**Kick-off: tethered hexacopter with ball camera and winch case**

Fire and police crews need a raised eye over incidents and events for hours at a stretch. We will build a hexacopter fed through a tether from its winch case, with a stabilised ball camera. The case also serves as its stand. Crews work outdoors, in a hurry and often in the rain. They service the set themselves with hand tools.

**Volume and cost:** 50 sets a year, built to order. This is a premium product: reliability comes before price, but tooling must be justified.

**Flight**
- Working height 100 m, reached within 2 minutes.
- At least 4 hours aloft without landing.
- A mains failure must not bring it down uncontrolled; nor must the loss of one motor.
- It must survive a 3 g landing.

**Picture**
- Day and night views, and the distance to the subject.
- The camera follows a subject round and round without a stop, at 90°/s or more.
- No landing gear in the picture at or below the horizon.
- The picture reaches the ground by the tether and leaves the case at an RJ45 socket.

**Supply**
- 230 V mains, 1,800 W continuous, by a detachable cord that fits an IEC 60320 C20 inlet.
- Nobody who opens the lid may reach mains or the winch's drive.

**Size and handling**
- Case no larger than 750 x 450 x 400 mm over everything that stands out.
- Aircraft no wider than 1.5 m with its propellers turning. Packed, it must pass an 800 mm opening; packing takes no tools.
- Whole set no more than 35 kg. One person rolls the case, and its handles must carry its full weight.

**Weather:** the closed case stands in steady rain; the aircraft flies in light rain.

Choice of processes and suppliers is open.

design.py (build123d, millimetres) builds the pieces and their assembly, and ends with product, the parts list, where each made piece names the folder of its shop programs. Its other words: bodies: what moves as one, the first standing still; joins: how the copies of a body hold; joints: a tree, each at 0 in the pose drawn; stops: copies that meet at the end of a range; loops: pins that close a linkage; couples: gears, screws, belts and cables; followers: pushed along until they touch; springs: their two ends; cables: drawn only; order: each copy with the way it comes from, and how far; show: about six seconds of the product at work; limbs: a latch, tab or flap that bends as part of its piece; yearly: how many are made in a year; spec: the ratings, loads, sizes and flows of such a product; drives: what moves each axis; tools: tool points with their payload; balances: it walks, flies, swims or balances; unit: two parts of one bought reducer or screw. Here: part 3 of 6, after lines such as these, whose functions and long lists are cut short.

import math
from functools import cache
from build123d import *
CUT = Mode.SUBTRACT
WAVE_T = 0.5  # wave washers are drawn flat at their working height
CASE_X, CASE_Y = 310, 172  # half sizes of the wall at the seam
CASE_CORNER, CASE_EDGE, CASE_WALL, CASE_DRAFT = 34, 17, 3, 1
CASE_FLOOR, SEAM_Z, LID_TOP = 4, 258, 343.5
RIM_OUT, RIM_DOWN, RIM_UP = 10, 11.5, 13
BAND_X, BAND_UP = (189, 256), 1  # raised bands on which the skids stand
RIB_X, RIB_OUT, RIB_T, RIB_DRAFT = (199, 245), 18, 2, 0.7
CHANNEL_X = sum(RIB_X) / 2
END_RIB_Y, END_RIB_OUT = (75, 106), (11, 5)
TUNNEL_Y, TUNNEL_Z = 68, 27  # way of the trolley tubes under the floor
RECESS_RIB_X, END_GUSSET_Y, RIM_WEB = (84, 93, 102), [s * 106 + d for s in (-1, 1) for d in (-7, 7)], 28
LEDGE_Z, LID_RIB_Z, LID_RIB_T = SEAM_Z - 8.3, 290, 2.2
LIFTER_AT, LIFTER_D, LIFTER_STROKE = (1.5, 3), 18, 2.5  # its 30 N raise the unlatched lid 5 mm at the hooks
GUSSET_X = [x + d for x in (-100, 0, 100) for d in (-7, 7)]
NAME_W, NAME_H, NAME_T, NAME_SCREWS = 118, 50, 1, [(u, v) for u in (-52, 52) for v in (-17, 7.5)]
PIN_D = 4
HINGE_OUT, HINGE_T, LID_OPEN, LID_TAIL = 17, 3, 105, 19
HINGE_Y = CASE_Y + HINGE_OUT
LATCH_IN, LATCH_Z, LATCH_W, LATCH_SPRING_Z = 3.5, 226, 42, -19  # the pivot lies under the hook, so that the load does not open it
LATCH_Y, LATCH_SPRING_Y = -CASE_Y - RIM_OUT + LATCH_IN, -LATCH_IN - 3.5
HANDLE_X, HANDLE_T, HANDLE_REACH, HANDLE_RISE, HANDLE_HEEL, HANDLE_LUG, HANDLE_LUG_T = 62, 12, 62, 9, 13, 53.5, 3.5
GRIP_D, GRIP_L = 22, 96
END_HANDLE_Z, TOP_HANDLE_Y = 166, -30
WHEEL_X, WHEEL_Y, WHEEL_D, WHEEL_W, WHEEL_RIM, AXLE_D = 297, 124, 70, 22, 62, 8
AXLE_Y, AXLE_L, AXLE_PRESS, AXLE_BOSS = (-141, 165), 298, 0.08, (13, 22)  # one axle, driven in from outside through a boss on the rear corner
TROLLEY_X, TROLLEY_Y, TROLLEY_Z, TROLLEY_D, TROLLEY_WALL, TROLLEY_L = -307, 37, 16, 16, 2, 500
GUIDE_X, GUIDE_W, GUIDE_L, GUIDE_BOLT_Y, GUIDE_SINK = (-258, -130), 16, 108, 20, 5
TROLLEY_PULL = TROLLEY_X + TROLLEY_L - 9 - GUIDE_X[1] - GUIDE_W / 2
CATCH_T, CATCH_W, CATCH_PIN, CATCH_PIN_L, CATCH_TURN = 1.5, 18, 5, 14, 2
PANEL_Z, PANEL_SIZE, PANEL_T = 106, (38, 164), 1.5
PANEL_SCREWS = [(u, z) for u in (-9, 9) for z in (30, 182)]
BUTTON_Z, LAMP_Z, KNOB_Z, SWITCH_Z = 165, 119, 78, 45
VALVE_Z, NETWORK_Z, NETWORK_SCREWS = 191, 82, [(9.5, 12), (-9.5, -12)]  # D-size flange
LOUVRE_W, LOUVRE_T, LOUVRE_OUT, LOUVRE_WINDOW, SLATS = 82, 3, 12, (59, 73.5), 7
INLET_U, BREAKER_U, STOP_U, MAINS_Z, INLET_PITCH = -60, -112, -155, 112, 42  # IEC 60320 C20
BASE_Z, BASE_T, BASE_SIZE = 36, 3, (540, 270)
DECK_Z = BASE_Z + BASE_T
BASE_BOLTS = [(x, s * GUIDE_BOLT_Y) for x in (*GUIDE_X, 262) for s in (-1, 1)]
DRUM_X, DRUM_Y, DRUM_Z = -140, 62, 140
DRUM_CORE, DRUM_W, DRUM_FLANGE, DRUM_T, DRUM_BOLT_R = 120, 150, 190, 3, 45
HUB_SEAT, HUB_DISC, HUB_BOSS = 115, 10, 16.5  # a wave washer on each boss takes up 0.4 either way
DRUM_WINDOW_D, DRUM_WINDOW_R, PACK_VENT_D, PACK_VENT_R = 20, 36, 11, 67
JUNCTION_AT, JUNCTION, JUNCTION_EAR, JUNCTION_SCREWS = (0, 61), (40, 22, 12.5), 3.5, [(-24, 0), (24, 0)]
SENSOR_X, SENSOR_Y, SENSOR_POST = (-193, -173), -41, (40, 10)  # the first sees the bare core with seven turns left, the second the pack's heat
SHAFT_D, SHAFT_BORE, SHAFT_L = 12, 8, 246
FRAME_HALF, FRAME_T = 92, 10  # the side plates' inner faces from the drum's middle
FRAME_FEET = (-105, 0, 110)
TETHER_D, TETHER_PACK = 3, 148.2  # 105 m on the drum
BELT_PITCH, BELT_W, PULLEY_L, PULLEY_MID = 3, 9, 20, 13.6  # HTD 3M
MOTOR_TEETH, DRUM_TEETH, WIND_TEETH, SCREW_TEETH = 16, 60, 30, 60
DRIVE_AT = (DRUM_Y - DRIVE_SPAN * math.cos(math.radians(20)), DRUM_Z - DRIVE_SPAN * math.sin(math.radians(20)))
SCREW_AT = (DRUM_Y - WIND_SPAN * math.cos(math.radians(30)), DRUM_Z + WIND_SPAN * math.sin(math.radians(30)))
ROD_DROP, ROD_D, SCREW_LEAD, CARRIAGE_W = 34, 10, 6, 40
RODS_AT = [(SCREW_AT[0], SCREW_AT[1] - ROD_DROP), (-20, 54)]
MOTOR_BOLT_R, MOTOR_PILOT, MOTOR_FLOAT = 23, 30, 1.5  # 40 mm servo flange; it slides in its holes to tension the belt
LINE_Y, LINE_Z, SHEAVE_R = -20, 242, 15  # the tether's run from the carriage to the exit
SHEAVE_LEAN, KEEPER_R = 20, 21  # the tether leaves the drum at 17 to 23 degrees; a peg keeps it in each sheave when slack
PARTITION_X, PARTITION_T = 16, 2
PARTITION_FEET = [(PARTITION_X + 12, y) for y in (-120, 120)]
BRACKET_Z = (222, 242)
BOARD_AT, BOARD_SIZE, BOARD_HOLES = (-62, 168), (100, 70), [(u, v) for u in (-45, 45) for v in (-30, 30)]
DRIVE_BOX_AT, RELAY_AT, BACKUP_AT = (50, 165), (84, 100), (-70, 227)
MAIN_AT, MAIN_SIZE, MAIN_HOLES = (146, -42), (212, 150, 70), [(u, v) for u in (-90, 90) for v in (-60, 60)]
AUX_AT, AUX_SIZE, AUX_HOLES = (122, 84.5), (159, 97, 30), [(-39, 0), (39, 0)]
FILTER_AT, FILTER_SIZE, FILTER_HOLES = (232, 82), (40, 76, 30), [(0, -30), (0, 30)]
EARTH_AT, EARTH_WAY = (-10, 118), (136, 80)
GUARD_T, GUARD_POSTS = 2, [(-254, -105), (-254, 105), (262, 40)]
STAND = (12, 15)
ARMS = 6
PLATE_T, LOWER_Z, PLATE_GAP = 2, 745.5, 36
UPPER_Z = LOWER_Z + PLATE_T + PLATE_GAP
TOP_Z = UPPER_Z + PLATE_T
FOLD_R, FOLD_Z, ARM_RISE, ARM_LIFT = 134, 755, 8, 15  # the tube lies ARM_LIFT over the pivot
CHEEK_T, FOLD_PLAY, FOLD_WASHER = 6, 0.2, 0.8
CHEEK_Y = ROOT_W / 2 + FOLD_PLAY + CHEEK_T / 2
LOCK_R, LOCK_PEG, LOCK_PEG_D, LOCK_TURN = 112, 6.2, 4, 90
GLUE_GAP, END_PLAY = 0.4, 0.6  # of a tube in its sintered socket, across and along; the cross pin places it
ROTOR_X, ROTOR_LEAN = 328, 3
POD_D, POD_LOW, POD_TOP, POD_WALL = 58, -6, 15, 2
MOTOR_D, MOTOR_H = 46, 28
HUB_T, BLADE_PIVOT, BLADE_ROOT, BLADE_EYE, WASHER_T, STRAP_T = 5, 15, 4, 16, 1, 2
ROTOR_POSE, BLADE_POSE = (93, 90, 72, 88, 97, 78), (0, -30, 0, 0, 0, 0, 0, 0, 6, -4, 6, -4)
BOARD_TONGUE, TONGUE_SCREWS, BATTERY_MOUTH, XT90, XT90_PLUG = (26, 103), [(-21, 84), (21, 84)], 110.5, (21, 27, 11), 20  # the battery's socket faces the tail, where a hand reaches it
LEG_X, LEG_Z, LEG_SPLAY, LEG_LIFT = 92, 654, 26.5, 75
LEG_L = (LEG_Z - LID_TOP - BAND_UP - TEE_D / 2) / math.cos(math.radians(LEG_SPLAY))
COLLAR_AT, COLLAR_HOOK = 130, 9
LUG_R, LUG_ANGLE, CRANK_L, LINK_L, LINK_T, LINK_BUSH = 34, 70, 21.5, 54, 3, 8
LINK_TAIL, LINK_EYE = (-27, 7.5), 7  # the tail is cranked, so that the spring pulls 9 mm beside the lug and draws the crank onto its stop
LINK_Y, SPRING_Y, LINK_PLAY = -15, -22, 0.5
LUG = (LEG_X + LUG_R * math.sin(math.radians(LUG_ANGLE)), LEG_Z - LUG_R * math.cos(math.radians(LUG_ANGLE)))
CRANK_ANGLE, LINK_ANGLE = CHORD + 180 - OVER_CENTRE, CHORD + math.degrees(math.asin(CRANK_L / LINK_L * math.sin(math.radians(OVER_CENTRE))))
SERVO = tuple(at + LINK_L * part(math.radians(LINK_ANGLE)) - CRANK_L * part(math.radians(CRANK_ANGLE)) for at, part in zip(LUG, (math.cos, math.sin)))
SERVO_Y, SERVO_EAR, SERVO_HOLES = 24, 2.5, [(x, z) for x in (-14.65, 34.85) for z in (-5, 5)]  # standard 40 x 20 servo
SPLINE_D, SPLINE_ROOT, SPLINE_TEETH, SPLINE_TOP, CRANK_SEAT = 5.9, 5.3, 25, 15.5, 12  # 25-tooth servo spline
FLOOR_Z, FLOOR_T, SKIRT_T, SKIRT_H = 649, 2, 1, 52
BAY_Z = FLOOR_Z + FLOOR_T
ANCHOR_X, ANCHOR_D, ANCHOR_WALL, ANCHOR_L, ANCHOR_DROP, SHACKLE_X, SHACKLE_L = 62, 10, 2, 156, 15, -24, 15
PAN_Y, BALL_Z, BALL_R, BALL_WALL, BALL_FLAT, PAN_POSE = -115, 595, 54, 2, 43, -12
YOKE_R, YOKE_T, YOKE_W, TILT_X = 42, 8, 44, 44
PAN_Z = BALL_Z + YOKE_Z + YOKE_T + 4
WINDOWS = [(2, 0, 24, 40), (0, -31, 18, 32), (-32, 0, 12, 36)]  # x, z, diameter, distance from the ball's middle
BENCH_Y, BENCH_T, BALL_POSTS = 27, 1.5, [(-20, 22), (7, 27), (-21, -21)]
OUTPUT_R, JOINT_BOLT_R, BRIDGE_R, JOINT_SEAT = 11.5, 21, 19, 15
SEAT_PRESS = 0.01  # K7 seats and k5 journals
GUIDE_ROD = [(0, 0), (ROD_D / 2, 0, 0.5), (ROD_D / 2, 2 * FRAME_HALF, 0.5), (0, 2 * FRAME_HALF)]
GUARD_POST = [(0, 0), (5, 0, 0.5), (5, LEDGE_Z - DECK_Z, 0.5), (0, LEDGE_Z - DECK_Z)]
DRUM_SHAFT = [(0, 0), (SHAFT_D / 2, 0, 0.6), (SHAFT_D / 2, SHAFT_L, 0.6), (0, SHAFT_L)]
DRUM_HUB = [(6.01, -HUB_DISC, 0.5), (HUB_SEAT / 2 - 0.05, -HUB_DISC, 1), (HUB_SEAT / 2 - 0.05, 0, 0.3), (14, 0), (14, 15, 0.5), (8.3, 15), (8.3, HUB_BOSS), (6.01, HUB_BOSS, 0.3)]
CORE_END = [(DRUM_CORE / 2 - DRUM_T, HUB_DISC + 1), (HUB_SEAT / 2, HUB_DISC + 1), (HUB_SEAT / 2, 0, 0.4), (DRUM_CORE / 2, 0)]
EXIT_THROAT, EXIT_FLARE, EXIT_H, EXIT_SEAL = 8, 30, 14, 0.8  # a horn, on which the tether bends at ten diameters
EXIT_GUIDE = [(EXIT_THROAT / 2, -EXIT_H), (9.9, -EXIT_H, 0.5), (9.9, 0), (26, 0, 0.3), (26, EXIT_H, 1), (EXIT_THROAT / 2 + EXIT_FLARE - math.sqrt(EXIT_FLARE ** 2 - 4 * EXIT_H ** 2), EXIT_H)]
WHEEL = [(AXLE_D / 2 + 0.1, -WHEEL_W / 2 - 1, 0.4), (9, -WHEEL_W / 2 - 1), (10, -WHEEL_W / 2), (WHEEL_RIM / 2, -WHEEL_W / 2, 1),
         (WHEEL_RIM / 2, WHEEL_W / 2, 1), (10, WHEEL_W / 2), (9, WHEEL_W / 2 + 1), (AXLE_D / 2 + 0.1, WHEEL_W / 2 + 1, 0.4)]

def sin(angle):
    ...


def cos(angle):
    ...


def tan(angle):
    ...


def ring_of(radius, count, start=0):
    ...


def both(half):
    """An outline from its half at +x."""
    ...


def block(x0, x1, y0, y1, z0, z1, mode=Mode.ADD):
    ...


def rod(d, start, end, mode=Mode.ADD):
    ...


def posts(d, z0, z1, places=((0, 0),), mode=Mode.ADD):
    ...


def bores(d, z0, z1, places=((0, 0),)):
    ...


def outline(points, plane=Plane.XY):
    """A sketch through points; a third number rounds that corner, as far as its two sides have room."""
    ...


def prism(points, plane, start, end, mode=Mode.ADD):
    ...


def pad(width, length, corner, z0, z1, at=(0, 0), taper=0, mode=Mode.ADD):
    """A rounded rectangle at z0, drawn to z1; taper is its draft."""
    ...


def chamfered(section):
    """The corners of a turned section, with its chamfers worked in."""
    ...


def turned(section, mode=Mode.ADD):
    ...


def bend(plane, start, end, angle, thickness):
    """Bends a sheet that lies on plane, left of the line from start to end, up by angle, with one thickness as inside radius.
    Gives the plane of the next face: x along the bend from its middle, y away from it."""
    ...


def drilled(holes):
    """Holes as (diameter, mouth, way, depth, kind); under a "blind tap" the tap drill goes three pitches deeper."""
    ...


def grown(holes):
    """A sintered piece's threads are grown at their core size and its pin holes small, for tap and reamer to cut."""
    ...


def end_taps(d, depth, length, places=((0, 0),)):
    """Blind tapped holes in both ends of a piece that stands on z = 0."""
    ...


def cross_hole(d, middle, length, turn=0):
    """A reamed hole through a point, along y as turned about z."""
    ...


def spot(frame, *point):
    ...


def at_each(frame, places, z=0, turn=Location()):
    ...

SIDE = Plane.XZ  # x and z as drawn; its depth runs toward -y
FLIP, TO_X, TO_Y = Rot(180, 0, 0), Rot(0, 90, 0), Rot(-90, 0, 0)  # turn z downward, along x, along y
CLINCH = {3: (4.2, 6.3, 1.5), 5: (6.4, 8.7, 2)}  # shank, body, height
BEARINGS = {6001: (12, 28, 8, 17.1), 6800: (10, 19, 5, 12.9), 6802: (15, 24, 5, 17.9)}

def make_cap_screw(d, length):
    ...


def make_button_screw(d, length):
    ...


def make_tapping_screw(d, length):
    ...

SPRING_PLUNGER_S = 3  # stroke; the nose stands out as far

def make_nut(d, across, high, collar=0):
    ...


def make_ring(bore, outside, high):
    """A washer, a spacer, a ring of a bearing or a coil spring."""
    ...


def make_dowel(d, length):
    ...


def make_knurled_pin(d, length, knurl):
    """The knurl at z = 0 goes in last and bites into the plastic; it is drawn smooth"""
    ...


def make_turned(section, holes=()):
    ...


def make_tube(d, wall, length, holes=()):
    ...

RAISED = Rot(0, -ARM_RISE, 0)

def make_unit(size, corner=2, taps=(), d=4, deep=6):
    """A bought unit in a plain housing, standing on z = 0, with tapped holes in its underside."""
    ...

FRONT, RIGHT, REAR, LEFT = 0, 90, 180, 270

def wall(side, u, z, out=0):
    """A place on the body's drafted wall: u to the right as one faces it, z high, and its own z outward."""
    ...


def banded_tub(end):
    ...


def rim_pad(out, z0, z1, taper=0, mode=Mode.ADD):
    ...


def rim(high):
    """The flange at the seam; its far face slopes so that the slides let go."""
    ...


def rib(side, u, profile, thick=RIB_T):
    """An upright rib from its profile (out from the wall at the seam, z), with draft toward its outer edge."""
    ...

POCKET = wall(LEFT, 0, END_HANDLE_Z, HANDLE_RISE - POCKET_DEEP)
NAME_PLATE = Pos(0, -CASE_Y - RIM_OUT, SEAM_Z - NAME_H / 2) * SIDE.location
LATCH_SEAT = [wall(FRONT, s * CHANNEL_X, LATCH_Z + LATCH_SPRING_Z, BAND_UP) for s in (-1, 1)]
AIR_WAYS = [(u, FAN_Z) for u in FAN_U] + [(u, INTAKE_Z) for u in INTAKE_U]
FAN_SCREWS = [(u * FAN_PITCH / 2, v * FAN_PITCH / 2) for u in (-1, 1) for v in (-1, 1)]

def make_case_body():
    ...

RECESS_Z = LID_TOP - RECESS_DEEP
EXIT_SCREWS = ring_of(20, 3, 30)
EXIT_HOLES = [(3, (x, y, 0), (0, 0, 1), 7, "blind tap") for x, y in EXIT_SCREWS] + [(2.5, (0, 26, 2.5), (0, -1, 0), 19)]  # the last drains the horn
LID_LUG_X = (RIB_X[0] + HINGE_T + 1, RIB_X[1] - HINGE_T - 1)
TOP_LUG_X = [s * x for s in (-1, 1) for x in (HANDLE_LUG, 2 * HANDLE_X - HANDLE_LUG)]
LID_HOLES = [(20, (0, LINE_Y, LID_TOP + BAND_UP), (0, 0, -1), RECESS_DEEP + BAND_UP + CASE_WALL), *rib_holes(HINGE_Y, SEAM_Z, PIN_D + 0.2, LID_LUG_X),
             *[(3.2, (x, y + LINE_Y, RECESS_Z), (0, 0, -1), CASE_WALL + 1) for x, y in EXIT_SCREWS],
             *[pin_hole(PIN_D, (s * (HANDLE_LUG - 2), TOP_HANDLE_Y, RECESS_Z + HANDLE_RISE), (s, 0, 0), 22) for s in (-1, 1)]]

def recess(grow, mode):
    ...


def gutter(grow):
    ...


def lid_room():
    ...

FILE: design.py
@cache
def lid_moulding():
    top = LID_TOP - 2
    crown = [(-4, top + 1), (-12, top + 1), (-12, top - 8)]
    front = [(-2, SEAM_Z), (RIB_OUT, SEAM_Z), (RIB_OUT - 0.5, top - 20), *crown]
    # hinge lugs; their tails lie flat on the body's stops when the lid is open
    heel, tip, back = (spot(Pos(HINGE_OUT, SEAM_Z) * Rot(0, 0, LID_OPEN), RIM_OUT - HINGE_OUT + u, v)[:2] for u, v in ((0, 8), (0, -LID_TAIL - 1), (6, -LID_TAIL - 1)))
    rear = [(-2, SEAM_Z), (heel[0], SEAM_Z), (*heel, 6.5), (*tip, 1), (*back, 2), (RIB_OUT - 4, SEAM_Z + 20), (RIB_OUT - 5, top - 20), *crown]
    end = [(-2, SEAM_Z + 11), (END_RIB_OUT[0] - 2, SEAM_Z + 11), (END_RIB_OUT[0] - 3, top - 24), (-9, top + 1), (-14, top + 1), (-14, top - 8)]
    gusset = [(-1.5, SEAM_Z + RIM_UP - 1), (7, SEAM_Z + RIM_UP - 1), (-1.5, SEAM_Z + RIM_UP + 8)]
    with BuildPart() as lid:
        add(banded_tub(LID_TOP))
        rim(RIM_UP)
        add([rib(side, s * u, profile, HINGE_T if side == REAR else RIB_T)
             for side, places, profile in ((FRONT, RIB_X, front), (REAR, LID_LUG_X, rear), (LEFT, END_RIB_Y[:1], end), (RIGHT, END_RIB_Y[:1], end)) for u in places for s in (-1, 1)]
            + [rib(side, u, gusset, 1.6) for side, places in ((FRONT, GUSSET_X), (LEFT, END_GUSSET_Y), (RIGHT, END_GUSSET_Y)) for u in places])
        recess(0, CUT)
        add(gutter(0), mode=CUT)
        for x in TOP_LUG_X:
            pad(HANDLE_LUG_T + 0.3, 18, 1.2, RECESS_Z - 1, RECESS_Z + 16, (x, TOP_HANDLE_Y), taper=1)  # lugs of the handle
        for x in (s * x for s in (-1, 1) for x in RECESS_RIB_X):
            pad(2.4, 44, 1, RECESS_Z - 1, RECESS_Z + 16, (x, 10), taper=1)
        add(lid_room(), mode=CUT)
    return lid.part


def make_case_lid():
    with BuildPart() as lid:
        add(lid_moulding())
        drilled(LID_HOLES)
    return lid.part


def make_gasket():
    with BuildPart() as gasket:
        rim_pad(7.3, SEAM_Z + 2.7, SEAM_Z + 10)
        rim_pad(-0.3, SEAM_Z, SEAM_Z + 10, mode=CUT)
    return gasket.part


def make_latch():
    """A rocker: the spring under its pad keeps the hook over the lid's rim. The pivot is the origin, and -y is outward."""
    hook, half, face, back = SEAM_Z + RIM_UP - LATCH_Z + 0.4, LATCH_W / 2, -LATCH_IN - 6.5, -LATCH_IN - 0.05
    with BuildPart() as latch:
        prism([(face, -32, 2), (-1.5, -32, 1), (-4.5, -14), (4.6, -4, 3), (4.6, 4, 3), (back, 12), (back, hook), (0.5, hook + 0.1), (4.8, hook + 3.2), (4.8, hook + 4.5),
               (-4.5, hook + 14, 2), (face, hook + 14, 3)], Plane.YZ, -half, half)
        for s in (-1, 1):
            block(s * 6.5, s * half, face, face + 3.1, -7, 7, CUT)  # hollows beside the middle tongue
            block(s * 6.5, s * 7.5, face, face + 1, 7, 15, CUT)
        block(-7.5, 7.5, face, face + 1, 14, 15, CUT)
        rod(PIN_D + 0.2, (-half, 0, 0), (half, 0, 0), CUT)
        rod(7, (0, LATCH_SPRING_Y, LATCH_SPRING_Z), (0, 5, LATCH_SPRING_Z), CUT)
    return latch.part


LATCH_SPRING_L = spot(LATCH_SEAT[0], 0, 0, 0)[1] - LATCH_Y - LATCH_SPRING_Y


def make_latch_spring():
    return make_ring(4.6, 6, LATCH_SPRING_L)


GRIP_UP = GRIP_D / 2 - HANDLE_RISE


def make_handle_arm(hand):
    """The pivot is the x axis; its heel stops it upright."""
    half = HANDLE_T / 2
    with BuildPart() as arm:
        prism([(-HANDLE_RISE, HANDLE_HEEL, 0.5), (-HANDLE_RISE, 0), (-7, -7, 6), (HANDLE_REACH - 12, -7), (HANDLE_REACH + 10, GRIP_UP - 10, 9), (HANDLE_REACH + 10, GRIP_UP + 10, 9), (HANDLE_REACH - 12, 10), (12, 7), (-2, HANDLE_HEEL, 3)], Plane.YZ, -half, half)
        rod(19, (0, HANDLE_REACH, GRIP_UP), (hand * (GRIP_L / 2 - HANDLE_X), HANDLE_REACH, GRIP_UP))
        rod(13.8, (0, HANDLE_REACH, GRIP_UP), (hand * (GRIP_L / 2 - HANDLE_X - 18), HANDLE_REACH, GRIP_UP))
        rod(PIN_D + 0.3, (-half, 0, 0), (half, 0, 0), CUT)
    return arm.part


def make_right_handle_arm():
    return make_handle_arm(1)


def make_left_handle_arm():
    return make_handle_arm(-1)


def make_handle_grip():
    with BuildPart() as grip:
        turned([(7, -GRIP_L / 2), (GRIP_D / 2, -GRIP_L / 2, 1.2), (GRIP_D / 2, GRIP_L / 2, 1.2), (7, GRIP_L / 2)])
        for z in (-28, 0, 28):
            block(-GRIP_D, -GRIP_D / 2 + 1.8, -2, 2, z - 12, z + 12, CUT)  # dashes along its crown
    return grip.part


def make_wheel():
    return make_turned(WHEEL)


def make_wheel_axle():
    with BuildPart() as axle:
        posts(AXLE_D, 0, AXLE_L)
    return axle.part


def make_tyre():
    with BuildPart() as tyre:
        revolve(outline([(WHEEL_RIM / 2 - 0.7, -10), (WHEEL_D / 2, -10, 3), (WHEEL_D / 2, 10, 3), (WHEEL_RIM / 2 - 0.7, 10)], SIDE), Axis.Z)
    return tyre.part


TROLLEY_BORES = [(0, s * TROLLEY_Y) for s in (-1, 1)]
TROLLEY_HOLES = [(CATCH_PIN + 0.5, (0, -TROLLEY_D / 2, GUIDE_X[0] - TROLLEY_X - 5 + pull), (0, 1, 0), 2 * TROLLEY_WALL) for pull in (0, TROLLEY_PULL)]


def make_trolley_tube():
    """The catch's holes lie in the neutral plane; the pair yields at 5 g with the end of the case lifted."""
    return make_tube(TROLLEY_D, TROLLEY_WALL, TROLLEY_L, TROLLEY_HOLES)


def make_trolley_grip():
    """Lies in the foot of the pocket; the tubes run along +x."""
    with BuildPart() as grip:
        prism([(-9, -9, 6), (11, -9, 2), (11, 17, 3), (-5, 17, 7)], SIDE, -TROLLEY_Y - 11, TROLLEY_Y + 11)
        prism([(3, -10), (12, -10), (12, 11), (3, 11, 4)], SIDE, -27, 27, CUT)  # room for the fingers
        for _, y in TROLLEY_BORES:
            rod(TROLLEY_D + 5, (2, y, 0), (GUIDE_X[0] - GUIDE_W / 2 - TROLLEY_X, y, 0))
            rod(TROLLEY_D + GLUE_GAP, (5, y, 0), (60, y, 0), CUT)
    return grip.part


GUIDE_H = TUNNEL_Z - CASE_FLOOR - 1
GUIDE_CROSS = [(TROLLEY_D + 0.1, (-GUIDE_W / 2, y, TROLLEY_Z - TUNNEL_Z), (1, 0, 0), GUIDE_W, "ream") for _, y in TROLLEY_BORES]
CATCH_SCREWS = [TROLLEY_Z - TUNNEL_Z + s * 5 for s in (-1, 1)]
GUIDE_CROSS += [(2.4, (0, GUIDE_L / 2, z), (0, -1, 0), 8.2) for z in CATCH_SCREWS] + [(CATCH_PIN + 1, (0, -GUIDE_L / 2, TROLLEY_Z - TUNNEL_Z), (0, 1, 0), GUIDE_L / 2 - TROLLEY_Y)]
GUIDE_BOLTS = [(0, s * GUIDE_BOLT_Y) for s in (-1, 1)]


def make_trolley_guide():
    """Hangs under the tunnel's roof, at z = 0. One end guides the catch's pin; the second guide is turned about, and its other end holds the catch."""
    with BuildPart() as guide:
        pad(GUIDE_W, GUIDE_L, 3, -GUIDE_H, 0)
        bores(5.5, -GUIDE_H, 0, GUIDE_BOLTS)
        bores(10, -GUIDE_H, GUIDE_SINK - GUIDE_H, GUIDE_BOLTS)
        drilled(GUIDE_CROSS)
    return guide.part


CATCH_HOLES = [cross_hole(CATCH_PIN, (GUIDE_X[0] - GUIDE_X[1], -CATCH_T / 2, 0), CATCH_T)]


def make_trolley_catch():
    """A leaf spring whose pin locks the trolley stowed and drawn out; a thumb pushes its tip aside in the handle's pocket. Its screws are at the origin"""
    tip, half = TROLLEY_X + 2 - GUIDE_X[1], CATCH_W / 2
    with BuildPart() as catch:
        prism([(GUIDE_W / 2, -half, 3), (GUIDE_W / 2, half, 3), (tip, half, 6), (tip, -half, 6)], SIDE, 0, CATCH_T)
        for z in CATCH_SCREWS:
            rod(3.2, (0, 0, z + TUNNEL_Z - TROLLEY_Z), (0, -CATCH_T, z + TUNNEL_Z - TROLLEY_Z), CUT)
        drilled(CATCH_HOLES)
    return catch.part


def make_trolley_stop():
    with BuildPart() as stop:
        prism(both([(TROLLEY_Y + 11, -10.3, 9), (TROLLEY_Y + 11, 10.3, 9)]), Plane.YZ, -14, 2)
        for _, y in TROLLEY_BORES:
            rod(TROLLEY_D + GLUE_GAP, (-14, y, 0), (0, y, 0), CUT)
    return stop.part


def make_flat(size, thick, corner=2, holes=()):
    with BuildPart() as flat:
        pad(*size, corner, 0, thick)
        drilled([(d, (x, y, 0), (0, 0, 1), thick) for d, x, y in holes])
    return flat.part


def make_name_plate():
    return make_flat((NAME_W - 3, NAME_H - 4), NAME_T, 3, [(2.4, *p) for p in NAME_SCREWS])


def make_control_panel():
    holes = [(16.2, 0, BUTTON_Z), (5.1, 0, LAMP_Z), (7.2, 0, KNOB_Z), (16.2, 0, SWITCH_Z), *[(3.2, u, z) for u, z in PANEL_SCREWS]]
    return make_flat(PANEL_SIZE, PANEL_T, 3, [(d, u, z - PANEL_Z) for d, u, z in holes])


def make_panel_part(head, length):
    """A button, switch, valve or socket with an M16 x 1 barrel; head is its section above the panel."""
    return make_turned([(0, -length), (7, -length), (7, -12), (8, -12), (8, 0), *head])


def make_valve():
    with BuildPart() as valve:
        add(make_panel_part([(14, 0), (14, 9, 1.5), (10, 9), (10, 8), (7, 8), (7, 10, 1), (0, 10)], 13))
        bores(3, 1.5, 10, ring_of(14.5, 12))
    return valve.part


def make_lamp():
    return make_turned([(0, -6), (1.5, -6), (1.5, 0), (2.9, 0), (2.9, 1), (2.5, 1), (2.5, 6, 1.5), (0, 6)])


def make_dial_body():
    return make_turned([(0, -12), (8, -12), (8, 0), (3.5, 0), (3.5, 7), (3.05, 7), (3.05, 2), (0, 2)])


def make_dial_shaft():
    return make_turned([(0, 2.1), (3, 2.1), (3, 16, 0.4), (0, 16)])


def make_knob():
    with BuildPart() as knob:
        turned([(6.5, 0), (10.5, 0), (10, 15, 1), (0, 15), (0, 13), (3, 13), (3, 4.5), (6.5, 4.5)])
        bores(2.4, 3, 15, ring_of(10.9, 12))
        block(5, 10, -0.5, 0.5, 14.4, 15, CUT)  # pointer
    return knob.part


def make_network_socket():
    with BuildPart() as socket:
        pad(26, 31, 3, 0, 2)
        posts(23.6, -24, 3)
        bores(19, -6, 3)
        block(-6, 6, -5.5, 5.5, -20, 0, CUT)
        bores(3.2, 0, 2, NETWORK_SCREWS)
    return socket.part


SOCKET_SEAL = 0.8  # its gasket, squeezed from 1


def make_socket_gasket():
    return make_flat((26, 31), 1, 3, [(23.6, 0, 0), *[(3.2, *p) for p in NETWORK_SCREWS]])


INLET_SCREWS = [(s * INLET_PITCH / 2, 0) for s in (-1, 1)]


def make_mains_inlet():
    with BuildPart() as inlet:
        pad(INLET_PITCH + 10, 32, 5, 0, 3)
        pad(31, 24, 2, -24, 0)
        pad(27, 20, 2, -17, 3, mode=CUT)
        for x, y in ((-6.5, -3), (6.5, -3), (0, 5)):
            block(x - 2.4, x + 2.4, y - 1, y + 1, -17, -3)
        bores(3.2, 0, 3, INLET_SCREWS)
    return inlet.part


def make_fan():
    with BuildPart() as fan:
        pad(80, 80, 4, -25, 0)
        bores(76, -25, 0)
        posts(34, -24, 0)
        for angle in (0, 90):
            with Locations(Rot(0, 0, angle)):
                block(-39, 39, -1.5, 1.5, -2, 0)
        with Locations(*[Rot(0, 0, a) * Pos(26, 0, -13) * Rot(40, 0, 0) for a in range(0, 360, 72)]):
            Box(20, 20, 1.2)
        bores(4, -25, 0, FAN_SCREWS)
    return fan.part


def make_louvre():
    """Its slats overlap and fall outward, so that rain runs off"""
    wide, high = LOUVRE_WINDOW
    with BuildPart() as louvre:
        pad(LOUVRE_W, LOUVRE_W, 4, 0, LOUVRE_T)
        block(-wide / 2 - 1.5, wide / 2 + 1.5, -high / 2, high / 2 + 1.5, 0, LOUVRE_OUT)
        block(-wide / 2, wide / 2, -high / 2, high / 2, 0, LOUVRE_OUT, CUT)
        for k in range(SLATS):
            top, low = high / 2 - k * high / SLATS, high / 2 - (k + 1) * high / SLATS
            prism([(top + 1.5, 0), (top - 0.3, 0), (low, LOUVRE_OUT), (low + 1.8, LOUVRE_OUT)], Plane.YZ, -wide / 2 - 0.5, wide / 2 + 0.5)
        bores(5.2, 0, LOUVRE_T, FAN_SCREWS)
    return louvre.part


def make_air_filter():
    with BuildPart() as frame:
        pad(80, 80, 4, -8, 0)
        for z in (-8, -2):
            bores(74, z, z + 2)  # the mat lies between
        bores(4, -8, 0, FAN_SCREWS)
    return frame.part


def make_exit_guide():
    throat, *_, mouth = points = chamfered(EXIT_GUIDE)
    with BuildPart() as horn:
        with BuildSketch(SIDE):
            with BuildLine():
                Polyline(points)
                TangentArc(throat, mouth, tangent=(0, 1))
            make_face()
        revolve(axis=Axis.Z)
        drilled(EXIT_HOLES)
    return horn.part


def make_exit_seal():
    return make_ring(20, 34, 1)


def make_tether_wiper():
    """A cap on the horn's neck, whose lip strips the water off the tether."""
    neck = EXIT_GUIDE[1][0] - 0.3
    return make_turned([(TETHER_D / 2, -2.6), (4, -2), (neck + 2, -2, 0.8), (neck + 2, 7), (neck, 7), (neck, 0), (4, 0), (TETHER_D / 2, -1.8)])


def make_tether_plug():
    return make_turned([(0, -16), (2.5, -16), (4, -10), (6.5, -9), (6.5, -5), (8.5, -5), (8.5, 0), (0, 0)])


# ================================================================ winch
def frame_x(side):
    return DRUM_X + side * (FRAME_HALF + FRAME_T / 2)


def shifted(at, holes):
    return [(at[0] + x, at[1] + y) for x, y in holes]


FRAME_BOLTS = [(frame_x(s), y) for s in (-1, 1) for y in FRAME_FEET]
UNIT_BOLTS, AUX_BOLTS = shifted(MAIN_AT, MAIN_HOLES) + shifted(FILTER_AT, FILTER_HOLES), shifted(AUX_AT, AUX_HOLES)
SENSOR_FEET, CHASSIS_DRAINS = [(x, SENSOR_Y - 3) for x in SENSOR_X], [(0, LINE_Y), (DRUM_X, LINE_Y), (DRUM_X - 50, DRUM_Y), (DRUM_X + 50, DRUM_Y)]
BASE_CLINCH = BASE_BOLTS + PARTITION_FEET + [EARTH_AT]

def make_chassis():
    """Bolted to the tunnel; its two flanges stand on the case's floor."""
    x, y = BASE_SIZE[0] / 2, BASE_SIZE[1] / 2
    with BuildPart() as chassis:
        prism([(-x + 2, -y), (x - 14, -y), (x - 14, -90), (x, -80), (x, 80), (x - 14, 90), (x - 14, y), (-x + 2, y)], Plane.XY, 0, BASE_T)
        for s in (-1, 1):
            flange = bend(Plane.XY, (s * 190, s * y), (-s * 190, s * y), -90, BASE_T)
            prism(both([(190, 0), (190, BASE_Z - BASE_T - CASE_FLOOR - CASE_WALL, 4)]), flange, 0, BASE_T)
        bores(CLINCH[5][0], 0, BASE_T, BASE_CLINCH)
        bores(5.5, 0, BASE_T, FRAME_BOLTS + SENSOR_FEET)
        bores(20, 0, BASE_T, CHASSIS_DRAINS)
        bores(4.5, 0, BASE_T, UNIT_BOLTS + GUARD_POSTS)
        bores(3.4, 0, BASE_T, AUX_BOLTS)
    return chassis.part


FRAME_OUTLINE = [(-122, DECK_Z), (126, DECK_Z), (126, 110, 20), (88, 176, 20), (SCREW_AT[0] + 14, SCREW_AT[1] + 16, 14), (SCREW_AT[0] - 18, SCREW_AT[1] + 16, 14), (-122, 120, 20)]
FRAME_WINDOW = [(-42, 76, 9), (96, 64, 9), (96, 100, 9), (34, 108, 9), (16, 164, 9), (-42, 182, 9)]
MOTOR_BOLTS, RING_BOLTS = shifted(DRIVE_AT, ring_of(MOTOR_BOLT_R, 4, 45)), shifted((DRUM_Y, DRUM_Z), ring_of(22, 3, 90))
FRAME_SEATS = [((DRUM_Y, DRUM_Z), 6001, 23), (SCREW_AT, 6800, 16)]  # place, bearing, bore behind it
FRAME_TAP = 12


def frame_taps(side):
    feet = [(5, (side * FRAME_T / 2, y, DECK_Z), (0, 0, 1), FRAME_TAP, "blind tap") for y in FRAME_FEET]
    return feet + [(4, (-FRAME_T, *at), (1, 0, 0), FRAME_T, "tap") for at in RING_BOLTS if side < 0]


def make_frame(side):
    """A side plate of the winch; its inner face is x = 0."""
    with BuildPart() as plate:
        prism(FRAME_OUTLINE, Plane.YZ, 0, side * FRAME_T)
        prism(FRAME_WINDOW, Plane.YZ, 0, side * FRAME_T, CUT)
        with Locations(Plane.YZ):
            for at, number, behind in FRAME_SEATS:
                bores(BEARINGS[number][1] - SEAT_PRESS, 0, side * BEARINGS[number][2], [at])
                bores(behind, 0, side * FRAME_T, [at])
            bores(5.5, 0, side * FRAME_T, RODS_AT)
            if side > 0:
                bores(MOTOR_PILOT + MOTOR_FLOAT, 0, FRAME_T, [DRIVE_AT])
                bores(4 + MOTOR_FLOAT, 0, FRAME_T, MOTOR_BOLTS)
        drilled(frame_taps(side))
    return plate.part


def make_left_frame():
    return make_frame(-1)


def make_right_frame():
    return make_frame(1)


ROD_HOLES = end_taps(5, 12, 2 * FRAME_HALF)


def make_guide_rod():
    return make_turned(GUIDE_ROD, ROD_HOLES)


SHAFT_START = FRAME_HALF + FRAME_T - 1  # its left end from the drum's middle
SHAFT_DEEP, HUB_SCREW_Z, LEAD_WAY = 22, 9.5, 6
SHAFT_CROSS = [(LEAD_WAY, (0, SHAFT_D / 2, SHAFT_START - DRUM_W / 2 - HUB_SCREW_Z), (0, -1, 0), SHAFT_D / 2)]


def make_drum_shaft():
    """Hollow from the slip ring to the left hub, where its leads come out in view."""
    with BuildPart() as shaft:
        turned(DRUM_SHAFT)
        bores(SHAFT_BORE, 0, SHAFT_DEEP)
        drilled(SHAFT_CROSS)
    return shaft.part


DRUM_BOLTS, DRUM_WINDOWS, TETHER_END = ring_of(DRUM_BOLT_R, 4, 45), ring_of(DRUM_WINDOW_R, 4), ring_of(DRUM_CORE / 2 + 3.5, 1, 30)[0]
DRUM_HUB_HOLES = [*[(4, (x, y, 0), (0, 0, -1), 10, "tap") for x, y in DRUM_BOLTS], (5, (14, 0, HUB_SCREW_Z), (-1, 0, 0), 9, "tap"),
                  (LEAD_WAY, (0, 14, HUB_SCREW_Z), (0, -1, 0), 10), *[(DRUM_WINDOW_D, (x, y, 0), (0, 0, -1), HUB_DISC) for x, y in DRUM_WINDOWS]]
FLANGE_TAPS = [(3, (x, y, DRUM_T), (0, 0, -1), DRUM_T, "tap") for x, y in shifted(JUNCTION_AT, JUNCTION_SCREWS)]


def make_drum_hub():
    return make_turned(DRUM_HUB, DRUM_HUB_HOLES)


def make_drum_core():
    """Tube, faced to length and bored for the hubs."""
    return make_turned(CORE_END + [(r, DRUM_W - z, *chamfer) for r, z, *chamfer in reversed(CORE_END)])


def make_drum_flange():
    with BuildPart() as flange:
        posts(DRUM_FLANGE, 0, DRUM_T)
        bores(28.3, 0, DRUM_T)
        bores(4.5, 0, DRUM_T, DRUM_BOLTS)
        bores(DRUM_WINDOW_D, 0, DRUM_T, DRUM_WINDOWS)  # air goes through the core
        bores(PACK_VENT_D, 0, DRUM_T, ring_of(PACK_VENT_R, 12, 135)[:10])  # and to the ends of the layers
        bores(LEAD_WAY, 0, DRUM_T, [TETHER_END])
        drilled(FLANGE_TAPS)
    return flange.part


def make_junction_box():
    """Clamps the tether's aramid, and joins its cores to the slip ring's leads; the tether is changed here."""
    with BuildPart() as box:
        add(make_unit(JUNCTION))
        pad(JUNCTION[0] + 16, 10, 3, 0, JUNCTION_EAR)
        bores(3.2, 0, JUNCTION_EAR, JUNCTION_SCREWS)
    return box.part


SENSOR_HOLES = [(12, (x, SENSOR_Y - SENSOR_POST[1] / 2, DRUM_Z), (0, 1, 0), SENSOR_POST[1], "fine tap") for x in SENSOR_X]


def make_sensor_post():
    (wide, thick), middle = SENSOR_POST, sum(SENSOR_X) / 2
    front, back = SENSOR_Y + thick / 2, SENSOR_Y - thick / 2
    with BuildPart() as post:
        prism([(back - 6, DECK_Z), (front, DECK_Z), (front, DRUM_Z + 11, 2), (back, DRUM_Z + 11, 2), (back, DECK_Z + 40), (back - 6, DECK_Z + 16)], Plane.YZ, middle - wide / 2, middle + wide / 2)
        prism([(middle + u, z, 6) for u, z in both([(wide / 2 - 8, DECK_Z + 20), (wide / 2 - 8, DRUM_Z - 16)])], SIDE, -front, 6 - back, CUT)
        bores(4, DECK_Z, DECK_Z + 13, SENSOR_FEET)
        drilled(grown(SENSOR_HOLES))
    return post.part


def make_sensor():
    """An M12 x 1 barrel; its nut sits at z = 0, and it looks along -z."""
    return make_turned([(0, -20.5), (4.5, -20.5), (4.5, -21), (6, -21, 0.4), (6, 16), (5, 16), (5, 24, 1), (0, 24)])


def pitch_radius(teeth):
    return teeth * BELT_PITCH / (2 * math.pi)


def pulley_hub(teeth):
    return min(16.5, pitch_radius(teeth) + 2)


def make_pulley(teeth, bore):
    """The small ones have flanges; the belts slip off the large ones."""
    r, hub, flanged = pitch_radius(teeth) - 0.38, pulley_hub(teeth), teeth < 40
    low, high = PULLEY_MID - 5.2, PULLEY_MID + 5.2
    rim = [(r + 2.6, low - 1.2), (r + 2.6, low), (r, low), (r, high), (r + 2.6, high), (r + 2.6, PULLEY_L)] if flanged else [(r, low - 1.2), (r, PULLEY_L)]
    with BuildPart() as pulley:
        turned([(bore / 2, 0), (hub, 0), (hub, low - 1.2), *rim, (bore / 2, PULLEY_L)])
        bores(1.9, *((low, high) if flanged else (low - 1.2, PULLEY_L)), ring_of(r - 0.3, teeth))
        rod(4, (0, 0, 3.6), (hub + 1, 0, 3.6), CUT)
    return pulley.part


def make_belt(first, second, span):
    """Round the pulleys at the origin and at x = span; its teeth are left off"""
    with BuildPart() as belt:
        for grow, mode in ((1.2, Mode.ADD), (-0.38, CUT)):
            a, b = pitch_radius(first) + grow, pitch_radius(second) + grow
            lean = math.degrees(math.asin((a - b) / span))
            near, far = (a * sin(lean), a * cos(lean)), (span + b * sin(lean), b * cos(lean))
            with BuildSketch(Plane.XY.offset(-BELT_W / 2)):
                with BuildLine():
                    Line(near, far)
                    ThreePointArc(far, (span + b, 0), (far[0], -far[1]))
                    Line((far[0], -far[1]), (near[0], -near[1]))
                    ThreePointArc((near[0], -near[1]), (-a, 0), near)
                make_face()
            extrude(amount=BELT_W, mode=mode)
    return belt.part


def make_winch_motor():
    """Its flange is z = 0, and brake and encoder lie behind the windings."""
    with BuildPart() as motor:
        prism(both([(20, -20, 4), (20, 20, 4)]), Plane.XY, -125, 0)
        posts(MOTOR_PILOT, 0, 2.5)
        for z in (-68, -100):
            pad(44, 44, 2, z, z + 0.6, mode=CUT)
            pad(38, 38, 4, z, z + 0.6)
        block(-9, 9, 20, 28, -118, -96)  # plug
        bores(8.1, -30, 2.5)
        bores(4, -10, 0, ring_of(MOTOR_BOLT_R, 4, 45))
    return motor.part


def make_winch_motor_shaft():
    return make_turned([(0, -29.9), (4, -29.9), (4, FRAME_T + PULLEY_L + 2, 0.5), (0, FRAME_T + PULLEY_L + 2)])


def make_slip_ring():
    with BuildPart() as ring:
        turned([(9, 0), (27, 0), (27, 3), (16, 3), (16, 38, 1), (0, 38), (0, 30), (9, 30)])
        bores(4.5, 0, 3, ring_of(22, 3, 90))
    return ring.part


def make_slip_ring_rotor():
    return make_turned([(0, -7), (SHAFT_BORE / 2 - 0.02, -7), (SHAFT_BORE / 2 - 0.02, -1), (8.9, -1), (8.9, 29.9), (0, 29.9)])


SCREW_END = FRAME_HALF + FRAME_T + 2 * PULLEY_L + 3


def make_wind_screw():
    """A self-reversing screw; its crossed grooves are left off"""
    return make_turned([(0, -FRAME_HALF - 6), (5, -FRAME_HALF - 6, 0.4), (5, -FRAME_HALF), (6.3, -FRAME_HALF), (6.3, FRAME_HALF), (5, FRAME_HALF), (5, SCREW_END, 0.4), (0, SCREW_END)])


def make_wind_nut():
    return make_ring(12.7, 20, 30)


SHEAVE_AT, SHEAVE_T, SHEAVE_ARM = (SHEAVE_R, SHEAVE_R), 8, 7
LEAD_IN = Pos(0, LINE_Y - SCREW_AT[0], LINE_Z - SCREW_AT[1]) * Rot(-SHEAVE_LEAN, 0, 0)  # the tether's corner from the screw's axis; y points at the drum
KEEPER = SHEAVE_R - KEEPER_R * cos(45)


def make_carriage():
    half, arm = CARRIAGE_W / 2, -SHEAVE_T / 2 - 1
    with BuildPart() as carriage:
        prism([(-14, 14, 12), (-14, -12), (-9, -ROD_DROP - 9, 8), (9, -ROD_DROP - 9, 8), (14, -12), (14, 0), (40, 17), (31, 26), (6, 14)], Plane.YZ, -half, half)
        prism([(-half + 2, -22), (half - 1, -22), (SHEAVE_R + 9, SHEAVE_R + 9, 8), (SHEAVE_R - 10, SHEAVE_R + 9, 8), (-7, 2)], Plane(LEAD_IN), arm - SHEAVE_ARM, arm)
        rod(20.1, (-15, 0, 0), (half, 0, 0), CUT)
        rod(14, (-half, 0, 0), (half, 0, 0), CUT)
        rod(ROD_D + 0.3, (-half, 0, -ROD_DROP), (half, 0, -ROD_DROP), CUT)
        with Locations(LEAD_IN):
            posts(8, arm, arm + 1, [SHEAVE_AT])
            posts(5, arm, SHEAVE_T / 2, [(KEEPER, KEEPER)])
            bores(5.2, arm - SHEAVE_ARM, arm + 1, [SHEAVE_AT])
    return carriage.part


def make_sheave():
    r, half = SHEAVE_R - TETHER_D / 2, SHEAVE_T / 2 - 0.3
    return make_turned([(4.05, -half), (r + 4, -half), (r + 4, -2.8), (r, -1), (r, 1), (r + 4, 2.8), (r + 4, half), (4.05, half)])


def make_sheave_race():
    return make_turned([(2.5, -SHEAVE_T / 2), (4, -SHEAVE_T / 2), (4, SHEAVE_T / 2), (2.5, SHEAVE_T / 2)])


BRACKET_Y = LINE_Y + SHEAVE_T / 2 + 1  # the face beside the sheave
LIFTER_Z = LID_RIB_Z + LIFTER_STROKE - SPRING_PLUNGER_S
LIFTER_HOLES = [(10, (*LIFTER_AT, LIFTER_Z), (0, 0, -1), LIFTER_Z - LINE_Z - SHEAVE_R, "tap")]


def make_sheave_bracket():
    (x, y), z, r = LIFTER_AT, LINE_Z + SHEAVE_R, LIFTER_D / 2
    with BuildPart() as bracket:
        prism([(-SHEAVE_R - 8, z - 8, 7), (-2, BRACKET_Z[0] - 7, 5), (PARTITION_X, BRACKET_Z[0] - 7), (PARTITION_X, LEDGE_Z - 1), (x + r, LEDGE_Z - 1), (x + r, z + 8), (-SHEAVE_R - 8, z + 8, 7)], SIDE, -BRACKET_Y - 10, -BRACKET_Y)
        prism([(x - r, BRACKET_Y), (x + r, BRACKET_Y), (x + r, y + r, r), (x - r, y + r, r)], Plane.XY, z, LIFTER_Z)  # holds the lid's lifter
        drilled(grown(LIFTER_HOLES))
        rod(8, (-SHEAVE_R, BRACKET_Y - 1, z), (-SHEAVE_R, BRACKET_Y, z))
        rod(5, (-KEEPER, LINE_Y - SHEAVE_T / 2, LINE_Z + KEEPER), (-KEEPER, BRACKET_Y + 10, LINE_Z + KEEPER))
        rod(5.2, (-SHEAVE_R, BRACKET_Y - 1, z), (-SHEAVE_R, BRACKET_Y + 10, z), CUT)
        for v in BRACKET_Z:
            rod(2.3, (PARTITION_X - 11, BRACKET_Y + 5, v), (PARTITION_X, BRACKET_Y + 5, v), CUT)
    return bracket.part


DRIVE_BOX, DRIVE_BOX_HOLES = (80, 70, 32), [(-30, -25), (30, 25)]
RELAY, RELAY_HOLES = (56, 36, 48), [(-20, 0), (20, 0)]
BACKUP, BACKUP_HOLES = (84, 40, 90), [(x, y) for x in (-36, 36) for y in (-12, 12)]  # the winch's buffer battery; it leaves the way free to the partition's foot screw
LOOM_HOLE = (32, 100)


def make_partition():
    """Parts the wet winch from the supplies. It reaches the rear wall, so that the air must pass the drum on its way to the fans."""
    foot, half = DECK_Z + 2 * PARTITION_T, 128
    with BuildPart() as partition:
        face = Plane.YZ.offset(PARTITION_X)
        rear = [(CASE_Y - CASE_WALL - 1.3 - (SEAM_Z - z) * tan(CASE_DRAFT), z, 2) for z in (foot + 4, LEDGE_Z)]
        prism([(-half, foot), (half, foot), (half, foot + 4), *rear, (-half, LEDGE_Z, 6)], face, 0, PARTITION_T)
        tab = bend(face, (-half, foot), (half, foot), 90, PARTITION_T)
        prism(both([(half, 0), (half, 16, 3)]), tab, 0, PARTITION_T)
        bores(5.5, DECK_Z, DECK_Z + PARTITION_T, PARTITION_FEET)
        with Locations(face):
            bores(3.2, 0, PARTITION_T, [(BRACKET_Y + 5, z) for z in BRACKET_Z])
            bores(4.5, 0, PARTITION_T, shifted(DRIVE_BOX_AT, DRIVE_BOX_HOLES) + shifted(RELAY_AT, RELAY_HOLES) + shifted(BACKUP_AT, BACKUP_HOLES))
            bores(32, 0, PARTITION_T, [LOOM_HOLE, (-60, 85), (-105, 85)])  # for the looms and the air
            bores(LEAD_WAY, 0, PARTITION_T, [EARTH_WAY])
            bores(CLINCH[3][0], 0, PARTITION_T, shifted(BOARD_AT, BOARD_HOLES))
    return partition.part


GUARD_HOLES = end_taps(4, 9.5, LEDGE_Z - DECK_Z)


def make_guard_post():
    return make_turned(GUARD_POST, GUARD_HOLES)


def make_guard_plate():
    """Lies on the body's ledge and on the partition: with the lid open, no finger reaches belts or mains."""
    with BuildPart() as plate:
        pad(2 * CASE_X + 2, 2 * CASE_Y + 2, CASE_CORNER + 1, 0, GUARD_T)
        prism([(-34, -25, 2), (-21, -25), (-21, -31, 2), (-9, -31, 2), (-9, -25), (12, -25, 2), (12, 14, 2), (-10, 14, 2), (-10, 3), (-24.5, 3, 2), (-24.5, -15), (-34, -15, 2)], Plane.XY, 0, GUARD_T, CUT)  # for the upper sheave
        bores(5, 0, GUARD_T, GUARD_POSTS)
        bores(8, 0, GUARD_T, [(x, y) for x in (-290, 290) for y in (-40, 40)])  # to lift it by
    return plate.part


def make_winch_board():
    return make_flat(BOARD_SIZE, 1.6, 2, [(3.2, *p) for p in BOARD_HOLES])


# ================================================================ places
AIR = Pos(*STAND, 0)
ALONG_X, FACING = Plane.YZ.location, SIDE.location  # z along +x; z along -y
HAND = [1, -1] * (ARMS // 2)  # 1 turns anticlockwise
RADIAL = [AIR * Rot(0, 0, 360 * k / ARMS) for k in range(ARMS)]
FOLD = [place * Pos(FOLD_R, 0, FOLD_Z) for place in RADIAL]
LOCK = [place * Pos(LOCK_R, 0, TOP_Z) for place in RADIAL]
ARM = [place * RAISED * Pos(0, 0, ARM_LIFT) for place in FOLD]
POD = [place * Pos(ROTOR_X, 0, 0) * Rot(hand * ROTOR_LEAN, 0, 0) for place, hand in zip(ARM, HAND)]
SINK = [place * Pos(0, 0, POD_LOW - 2.5) for place in POD]
MOTOR = [place * Pos(0, 0, POD_TOP) for place in POD]
HUB = [place * Pos(0, 0, MOTOR_H) * Rot(0, 0, angle) for place, angle in zip(MOTOR, ROTOR_POSE)]
BLADE = [place * Rot(0, 0, turn) * Pos(BLADE_PIVOT, 0, HUB_T + WASHER_T) * Rot(0, 0, fold) for (place, turn), fold in zip([(place, turn) for place in HUB for turn in (0, 180)], BLADE_POSE)]
COVER = [AIR * Pos(0, 0, TOP_Z) * Rot(0, 0, 360 * k / ARMS) for k in range(ARMS)]  # the first is the nose
LOWER, UPPER, DECK, BAY = (AIR * Pos(0, 0, z) for z in (LOWER_Z, UPPER_Z, TOP_Z, BAY_Z))
UNDER = AIR * Pos(0, 0, FLOOR_Z)
CONTROLLER = DECK * Pos(0, -8, 0)
BOARD_LIFT = 6
POWER_BOARD = LOWER * Pos(0, 0, PLATE_T + BOARD_LIFT)
BATTERY_PLUG = POWER_BOARD * Pos(0, BATTERY_MOUTH, 1.6)
RADIO_Y, REGULATOR_Y = -43, 53
SIDES = [AIR * Rot(0, 0, turn) for turn in (0, 180)]
HIP = [place * Pos(LEG_X, 0, LEG_Z) for place in SIDES]
LEG = [place * Rot(0, -LEG_SPLAY, 0) for place in HIP]
TEE, COLLAR = ([place * Pos(0, 0, -down) for place in LEG] for down in (LEG_L, COLLAR_AT))
SERVO_AT = [place * Pos(SERVO[0], SERVO_Y, SERVO[1]) * FACING for place in SIDES]
CRANK = [place * Rot(0, 0, CRANK_ANGLE) * Pos(0, 0, CRANK_SEAT) for place in SERVO_AT]
LINK = [place * Pos(LUG[0], LINK_Y, LUG[1]) * FACING * Rot(0, 0, LINK_ANGLE) for place in SIDES]
HOOK = [place * Pos(COLLAR_HOOK, SPRING_Y + 1, 0) * FACING for place in COLLAR]
SPRING_ENDS = [(Vector(spot(link, *LINK_TAIL, LINK_Y - SPRING_Y)), Vector(spot(hook, 0, 0, 1))) for link, hook in zip(LINK, HOOK)]
ANCHOR = UNDER * Pos(0, 0, -ANCHOR_DROP - ANCHOR_D / 2)
PAN = AIR * Pos(0, PAN_Y, PAN_Z)
BALL = AIR * Pos(0, PAN_Y, BALL_Z) * Rot(0, 0, PAN_POSE)
TILT = BALL * Pos(TILT_X, 0, 0) * Rot(0, -90, 0)
STILL, TURNING = [PAN, TILT], [PAN * Rot(0, 0, PAN_POSE), TILT]  # the housing's and the shaft's side of both joints
GIMBAL_PLATE = PAN * Pos(0, 0, JOINT_SEAT - BENCH_T)
CAMERA = [BALL * Pos(x, BENCH_Y, z) * FACING for x, z, _, _ in WINDOWS]
HANDLE = [Pos(0, TOP_HANDLE_Y, RECESS_Z + HANDLE_RISE), POCKET * Rot(0, 0, 180)]
LATCH = [Pos(s * CHANNEL_X, LATCH_Y, LATCH_Z) for s in (-1, 1)]
WHEELS = [Pos(WHEEL_X, s * WHEEL_Y, WHEEL_D / 2) * TO_Y for s in (-1, 1)]
TROLLEY, CATCH = Pos(TROLLEY_X, 0, TROLLEY_Z), Pos(GUIDE_X[1], -GUIDE_L / 2, TROLLEY_Z)
PANEL_FACE = BAND_UP + PANEL_T
DIAL = wall(FRONT, -CHANNEL_X, KNOB_Z, BAND_UP)
NETWORK, INLET = wall(FRONT, CHANNEL_X, NETWORK_Z, BAND_UP + SOCKET_SEAL), wall(REAR, INLET_U, MAINS_Z)
THROUGH_WALL = [(FRONT, -CHANNEL_X, BUTTON_Z), (FRONT, -CHANNEL_X, SWITCH_Z), (FRONT, 0, VALVE_Z), (REAR, BREAKER_U, MAINS_Z), (REAR, STOP_U, MAINS_Z)]
LOUVRES = [wall(REAR, u, z) for u, z in AIR_WAYS]
DRUM, SCREW, WINCH_MOTOR = (Pos(DRUM_X, *at) * ALONG_X for at in ((DRUM_Y, DRUM_Z), SCREW_AT, DRIVE_AT))
WINCH_FLANGE = WINCH_MOTOR * Pos(0, 0, FRAME_HALF)
OUTWARD = (Rot(0, 180, 0), Rot(0, 0, 0))  # toward the left and the right side plate
DRUM_ENDS = [DRUM * way * Pos(0, 0, DRUM_W / 2) for way in OUTWARD]
SLIP_RING = DRUM * OUTWARD[0] * Pos(0, 0, FRAME_HALF + FRAME_T)
FIRST_ROW = Pos(0, 0, FRAME_HALF + FRAME_T + 1)
SECOND_ROW = FIRST_ROW * Pos(0, 0, 2 * PULLEY_L) * FLIP
PULLEYS = [(WINCH_MOTOR * FIRST_ROW, MOTOR_TEETH, 8), (DRUM * FIRST_ROW, DRUM_TEETH, SHAFT_D), (DRUM * SECOND_ROW, WIND_TEETH, SHAFT_D), (SCREW * SECOND_ROW, SCREW_TEETH, 10)]
CARRIAGE = Pos(DRUM_X, *SCREW_AT)
SHEAVES = [CARRIAGE * LEAD_IN * Pos(*SHEAVE_AT), Pos(-SHEAVE_R, LINE_Y, LINE_Z + SHEAVE_R) * FACING]
WALL_FACE = Pos(PARTITION_X + PARTITION_T, 0, 0) * ALONG_X
CHASSIS, GUARD, EXIT_SEAT = Pos(0, 0, BASE_Z), Pos(0, 0, LEDGE_Z), Pos(0, LINE_Y, RECESS_Z + EXIT_SEAL)
JUNCTION_BOX, LIFTER = DRUM_ENDS[0] * Pos(*JUNCTION_AT, DRUM_T), Pos(*LIFTER_AT, LIFTER_Z)
SENSORS = [Pos(*mouth) * FACING for _, mouth, *_ in SENSOR_HOLES]


def belt_place(first, second):
    a, b = (Vector(spot(place, 0, 0, PULLEY_MID)) for place, _, _ in (first, second))
    return Plane(a, x_dir=b - a, z_dir=(1, 0, 0)).location


def copied(shape, places):
    return [place * shape for place in places]


if __name__ == "__main__":
    m3x6, m3x8, m4x10, m5x12 = make_button_screw(3, 6), make_button_screw(3, 8), make_button_screw(4, 10), make_button_screw(5, 12)
    cap_m3x14, cap_m4x12, cap_m25x8, cap_m2x5 = make_cap_screw(3, 14), make_cap_screw(4, 12), make_cap_screw(2.5, 8), make_cap_screw(2, 5)
    small_tapping, tapping = make_tapping_screw(2.2, 9.5), make_tapping_screw(2.9, 9.5)
    m3x10, m3x12, m5x10, m5x35, lock_nut_m5 = make_button_screw(3, 10), make_button_screw(3, 12), make_button_screw(5, 10), make_button_screw(5, 35), make_nut(5, 8, 4.7, 1.5)
    lock_nut_m3, lock_nut_m4, panel_nut = make_nut(3, 5.5, 2.4, 1.6), make_nut(4, 7, 3.2, 1.8), make_nut(16, 19, 2.5)
    cross_pin, long_pin, board_spacer = make_dowel(3, 26), make_knurled_pin(PIN_D, 50, 3.6), make_ring(3.2, 6, BOARD_LIFT)
    wave_washer, link_seat = make_ring(5.2, 9, WAVE_T), LINK_T + LINK_PLAY
    block_half = CHEEK_Y + CHEEK_T / 2
    assembly = Compound(children=[
        # case
        Pos() * make_case_body(),  # Case body-1
        Pos() * make_case_lid(),  # Case lid-1
        Pos() * make_gasket(),  # Lid gasket-1
        *copied(long_pin, [Pos(s * (CHANNEL_X + 25), HINGE_Y, SEAM_Z) * Rot(0, -90 * s, 0) for s in (-1, 1)]),  # Hinge pin
        *copied(make_latch(), LATCH),  # Latch
        *copied(long_pin, [place * Pos(25 * s, 0, 0) * Rot(0, -90 * s, 0) for place, s in zip(LATCH, (-1, 1))]),  # Latch pin
        *copied(make_latch_spring(), [place * Pos(0, LATCH_SPRING_Y, LATCH_SPRING_Z) * TO_Y for place in LATCH]),  # Latch spring
        *copied(make_right_handle_arm(), [place * Pos(HANDLE_X, 0, 0) for place in HANDLE]),  # Right handle arm
        *copied(make_left_handle_arm(), [place * Pos(-HANDLE_X, 0, 0) for place in HANDLE]),  # Left handle arm
        *copied(make_handle_grip(), [place * Pos(0, HANDLE_REACH, GRIP_UP) * TO_X for place in HANDLE]),  # Handle grip
        *copied(make_knurled_pin(PIN_D, 24, 4.6), [place * Pos(s * (HANDLE_X - 11), 0, 0) * Rot(0, 90 * s, 0) for place in HANDLE for s in (-1, 1)]),  # Handle pin
        *copied(make_wheel(), WHEELS),  # Wheel
        *copied(make_tyre(), WHEELS),  # Tyre
        Pos(WHEEL_X, AXLE_Y[0], WHEEL_D / 2) * TO_Y * make_wheel_axle(),  # Wheel axle-1
        TROLLEY * make_trolley_grip(),  # Trolley grip-1
        *copied(make_trolley_tube(), at_each(TROLLEY * Pos(5, 0, 0), TROLLEY_BORES, 0, TO_X)),  # Trolley tube
        TROLLEY * Pos(5 + TROLLEY_L, 0, 0) * make_trolley_stop(),  # Trolley stop-1
        *copied(make_trolley_guide(), [Pos(x, 0, TUNNEL_Z) * Rot(0, 0, turn) for x, turn in zip(GUIDE_X, (0, 180))]),  # Trolley guide
        CATCH * make_trolley_catch(),  # Trolley catch-1
        Pos(GUIDE_X[0], -GUIDE_L / 2 - CATCH_T, TROLLEY_Z) * TO_Y * make_knurled_pin(CATCH_PIN, CATCH_PIN_L, CATCH_T),  # Catch pin-1
        *copied(make_tapping_screw(2.9, 9.5), [Pos(GUIDE_X[1], -GUIDE_L / 2 - CATCH_T, TUNNEL_Z + z) * FACING for z in CATCH_SCREWS]),  # Catch screw
        EXIT_SEAT * make_exit_guide(),  # Exit guide-1
        *copied(m3x10, at_each(EXIT_SEAT, EXIT_SCREWS, -EXIT_SEAL - CASE_WALL, FLIP)),  # Exit screw
        EXIT_SEAT * Pos(0, 0, -1) * make_exit_seal(),  # Exit seal-1
        EXIT_SEAT * Pos(0, 0, -EXIT_H) * make_tether_wiper(),  # Tether wiper-1
        NAME_PLATE * make_name_plate(),  # Name plate-1
        *copied(make_tapping_screw(2.2, 6.5), at_each(NAME_PLATE, NAME_SCREWS, NAME_T)),  # Name plate screw
        wall(FRONT, -CHANNEL_X, PANEL_Z, BAND_UP) * make_control_panel(),  # Control panel-1
        *copied(m3x10, [wall(FRONT, u - CHANNEL_X, z, PANEL_FACE) for u, z in PANEL_SCREWS]),  # Panel screw
        *copied(lock_nut_m3, [wall(FRONT, u - CHANNEL_X, z, -CASE_WALL) * FLIP for u, z in PANEL_SCREWS]
                + at_each(NETWORK, NETWORK_SCREWS, -SOCKET_SEAL - BAND_UP - CASE_WALL, FLIP) + at_each(INLET, INLET_SCREWS, -CASE_WALL, FLIP)),  # Wall nut
        wall(*THROUGH_WALL[0], PANEL_FACE) * make_panel_part([(9, 0), (9, 1.5, 0.6), (7, 1.5), (7, 2.5, 0.5), (0, 2.5)], 24),  # Start button-1
        wall(*THROUGH_WALL[1], PANEL_FACE) * make_panel_part([(9.5, 0), (9.5, 3, 1), (5, 3), (5, 2), (1.5, 2), (1.5, 5, 0.4), (0, 5)], 26),  # Main switch-1
        wall(*THROUGH_WALL[2]) * make_valve(),  # Vent valve-1
        wall(*THROUGH_WALL[3]) * make_panel_part([(10, 0), (10, 3, 0.6), (4, 3), (4, 9, 0.8), (0, 9)], 34),  # Breaker-1
        wall(*THROUGH_WALL[4]) * make_panel_part([(10, 0), (10, 8), (15, 10), (15, 17, 3), (0, 18)], 30),  # Stop button-1
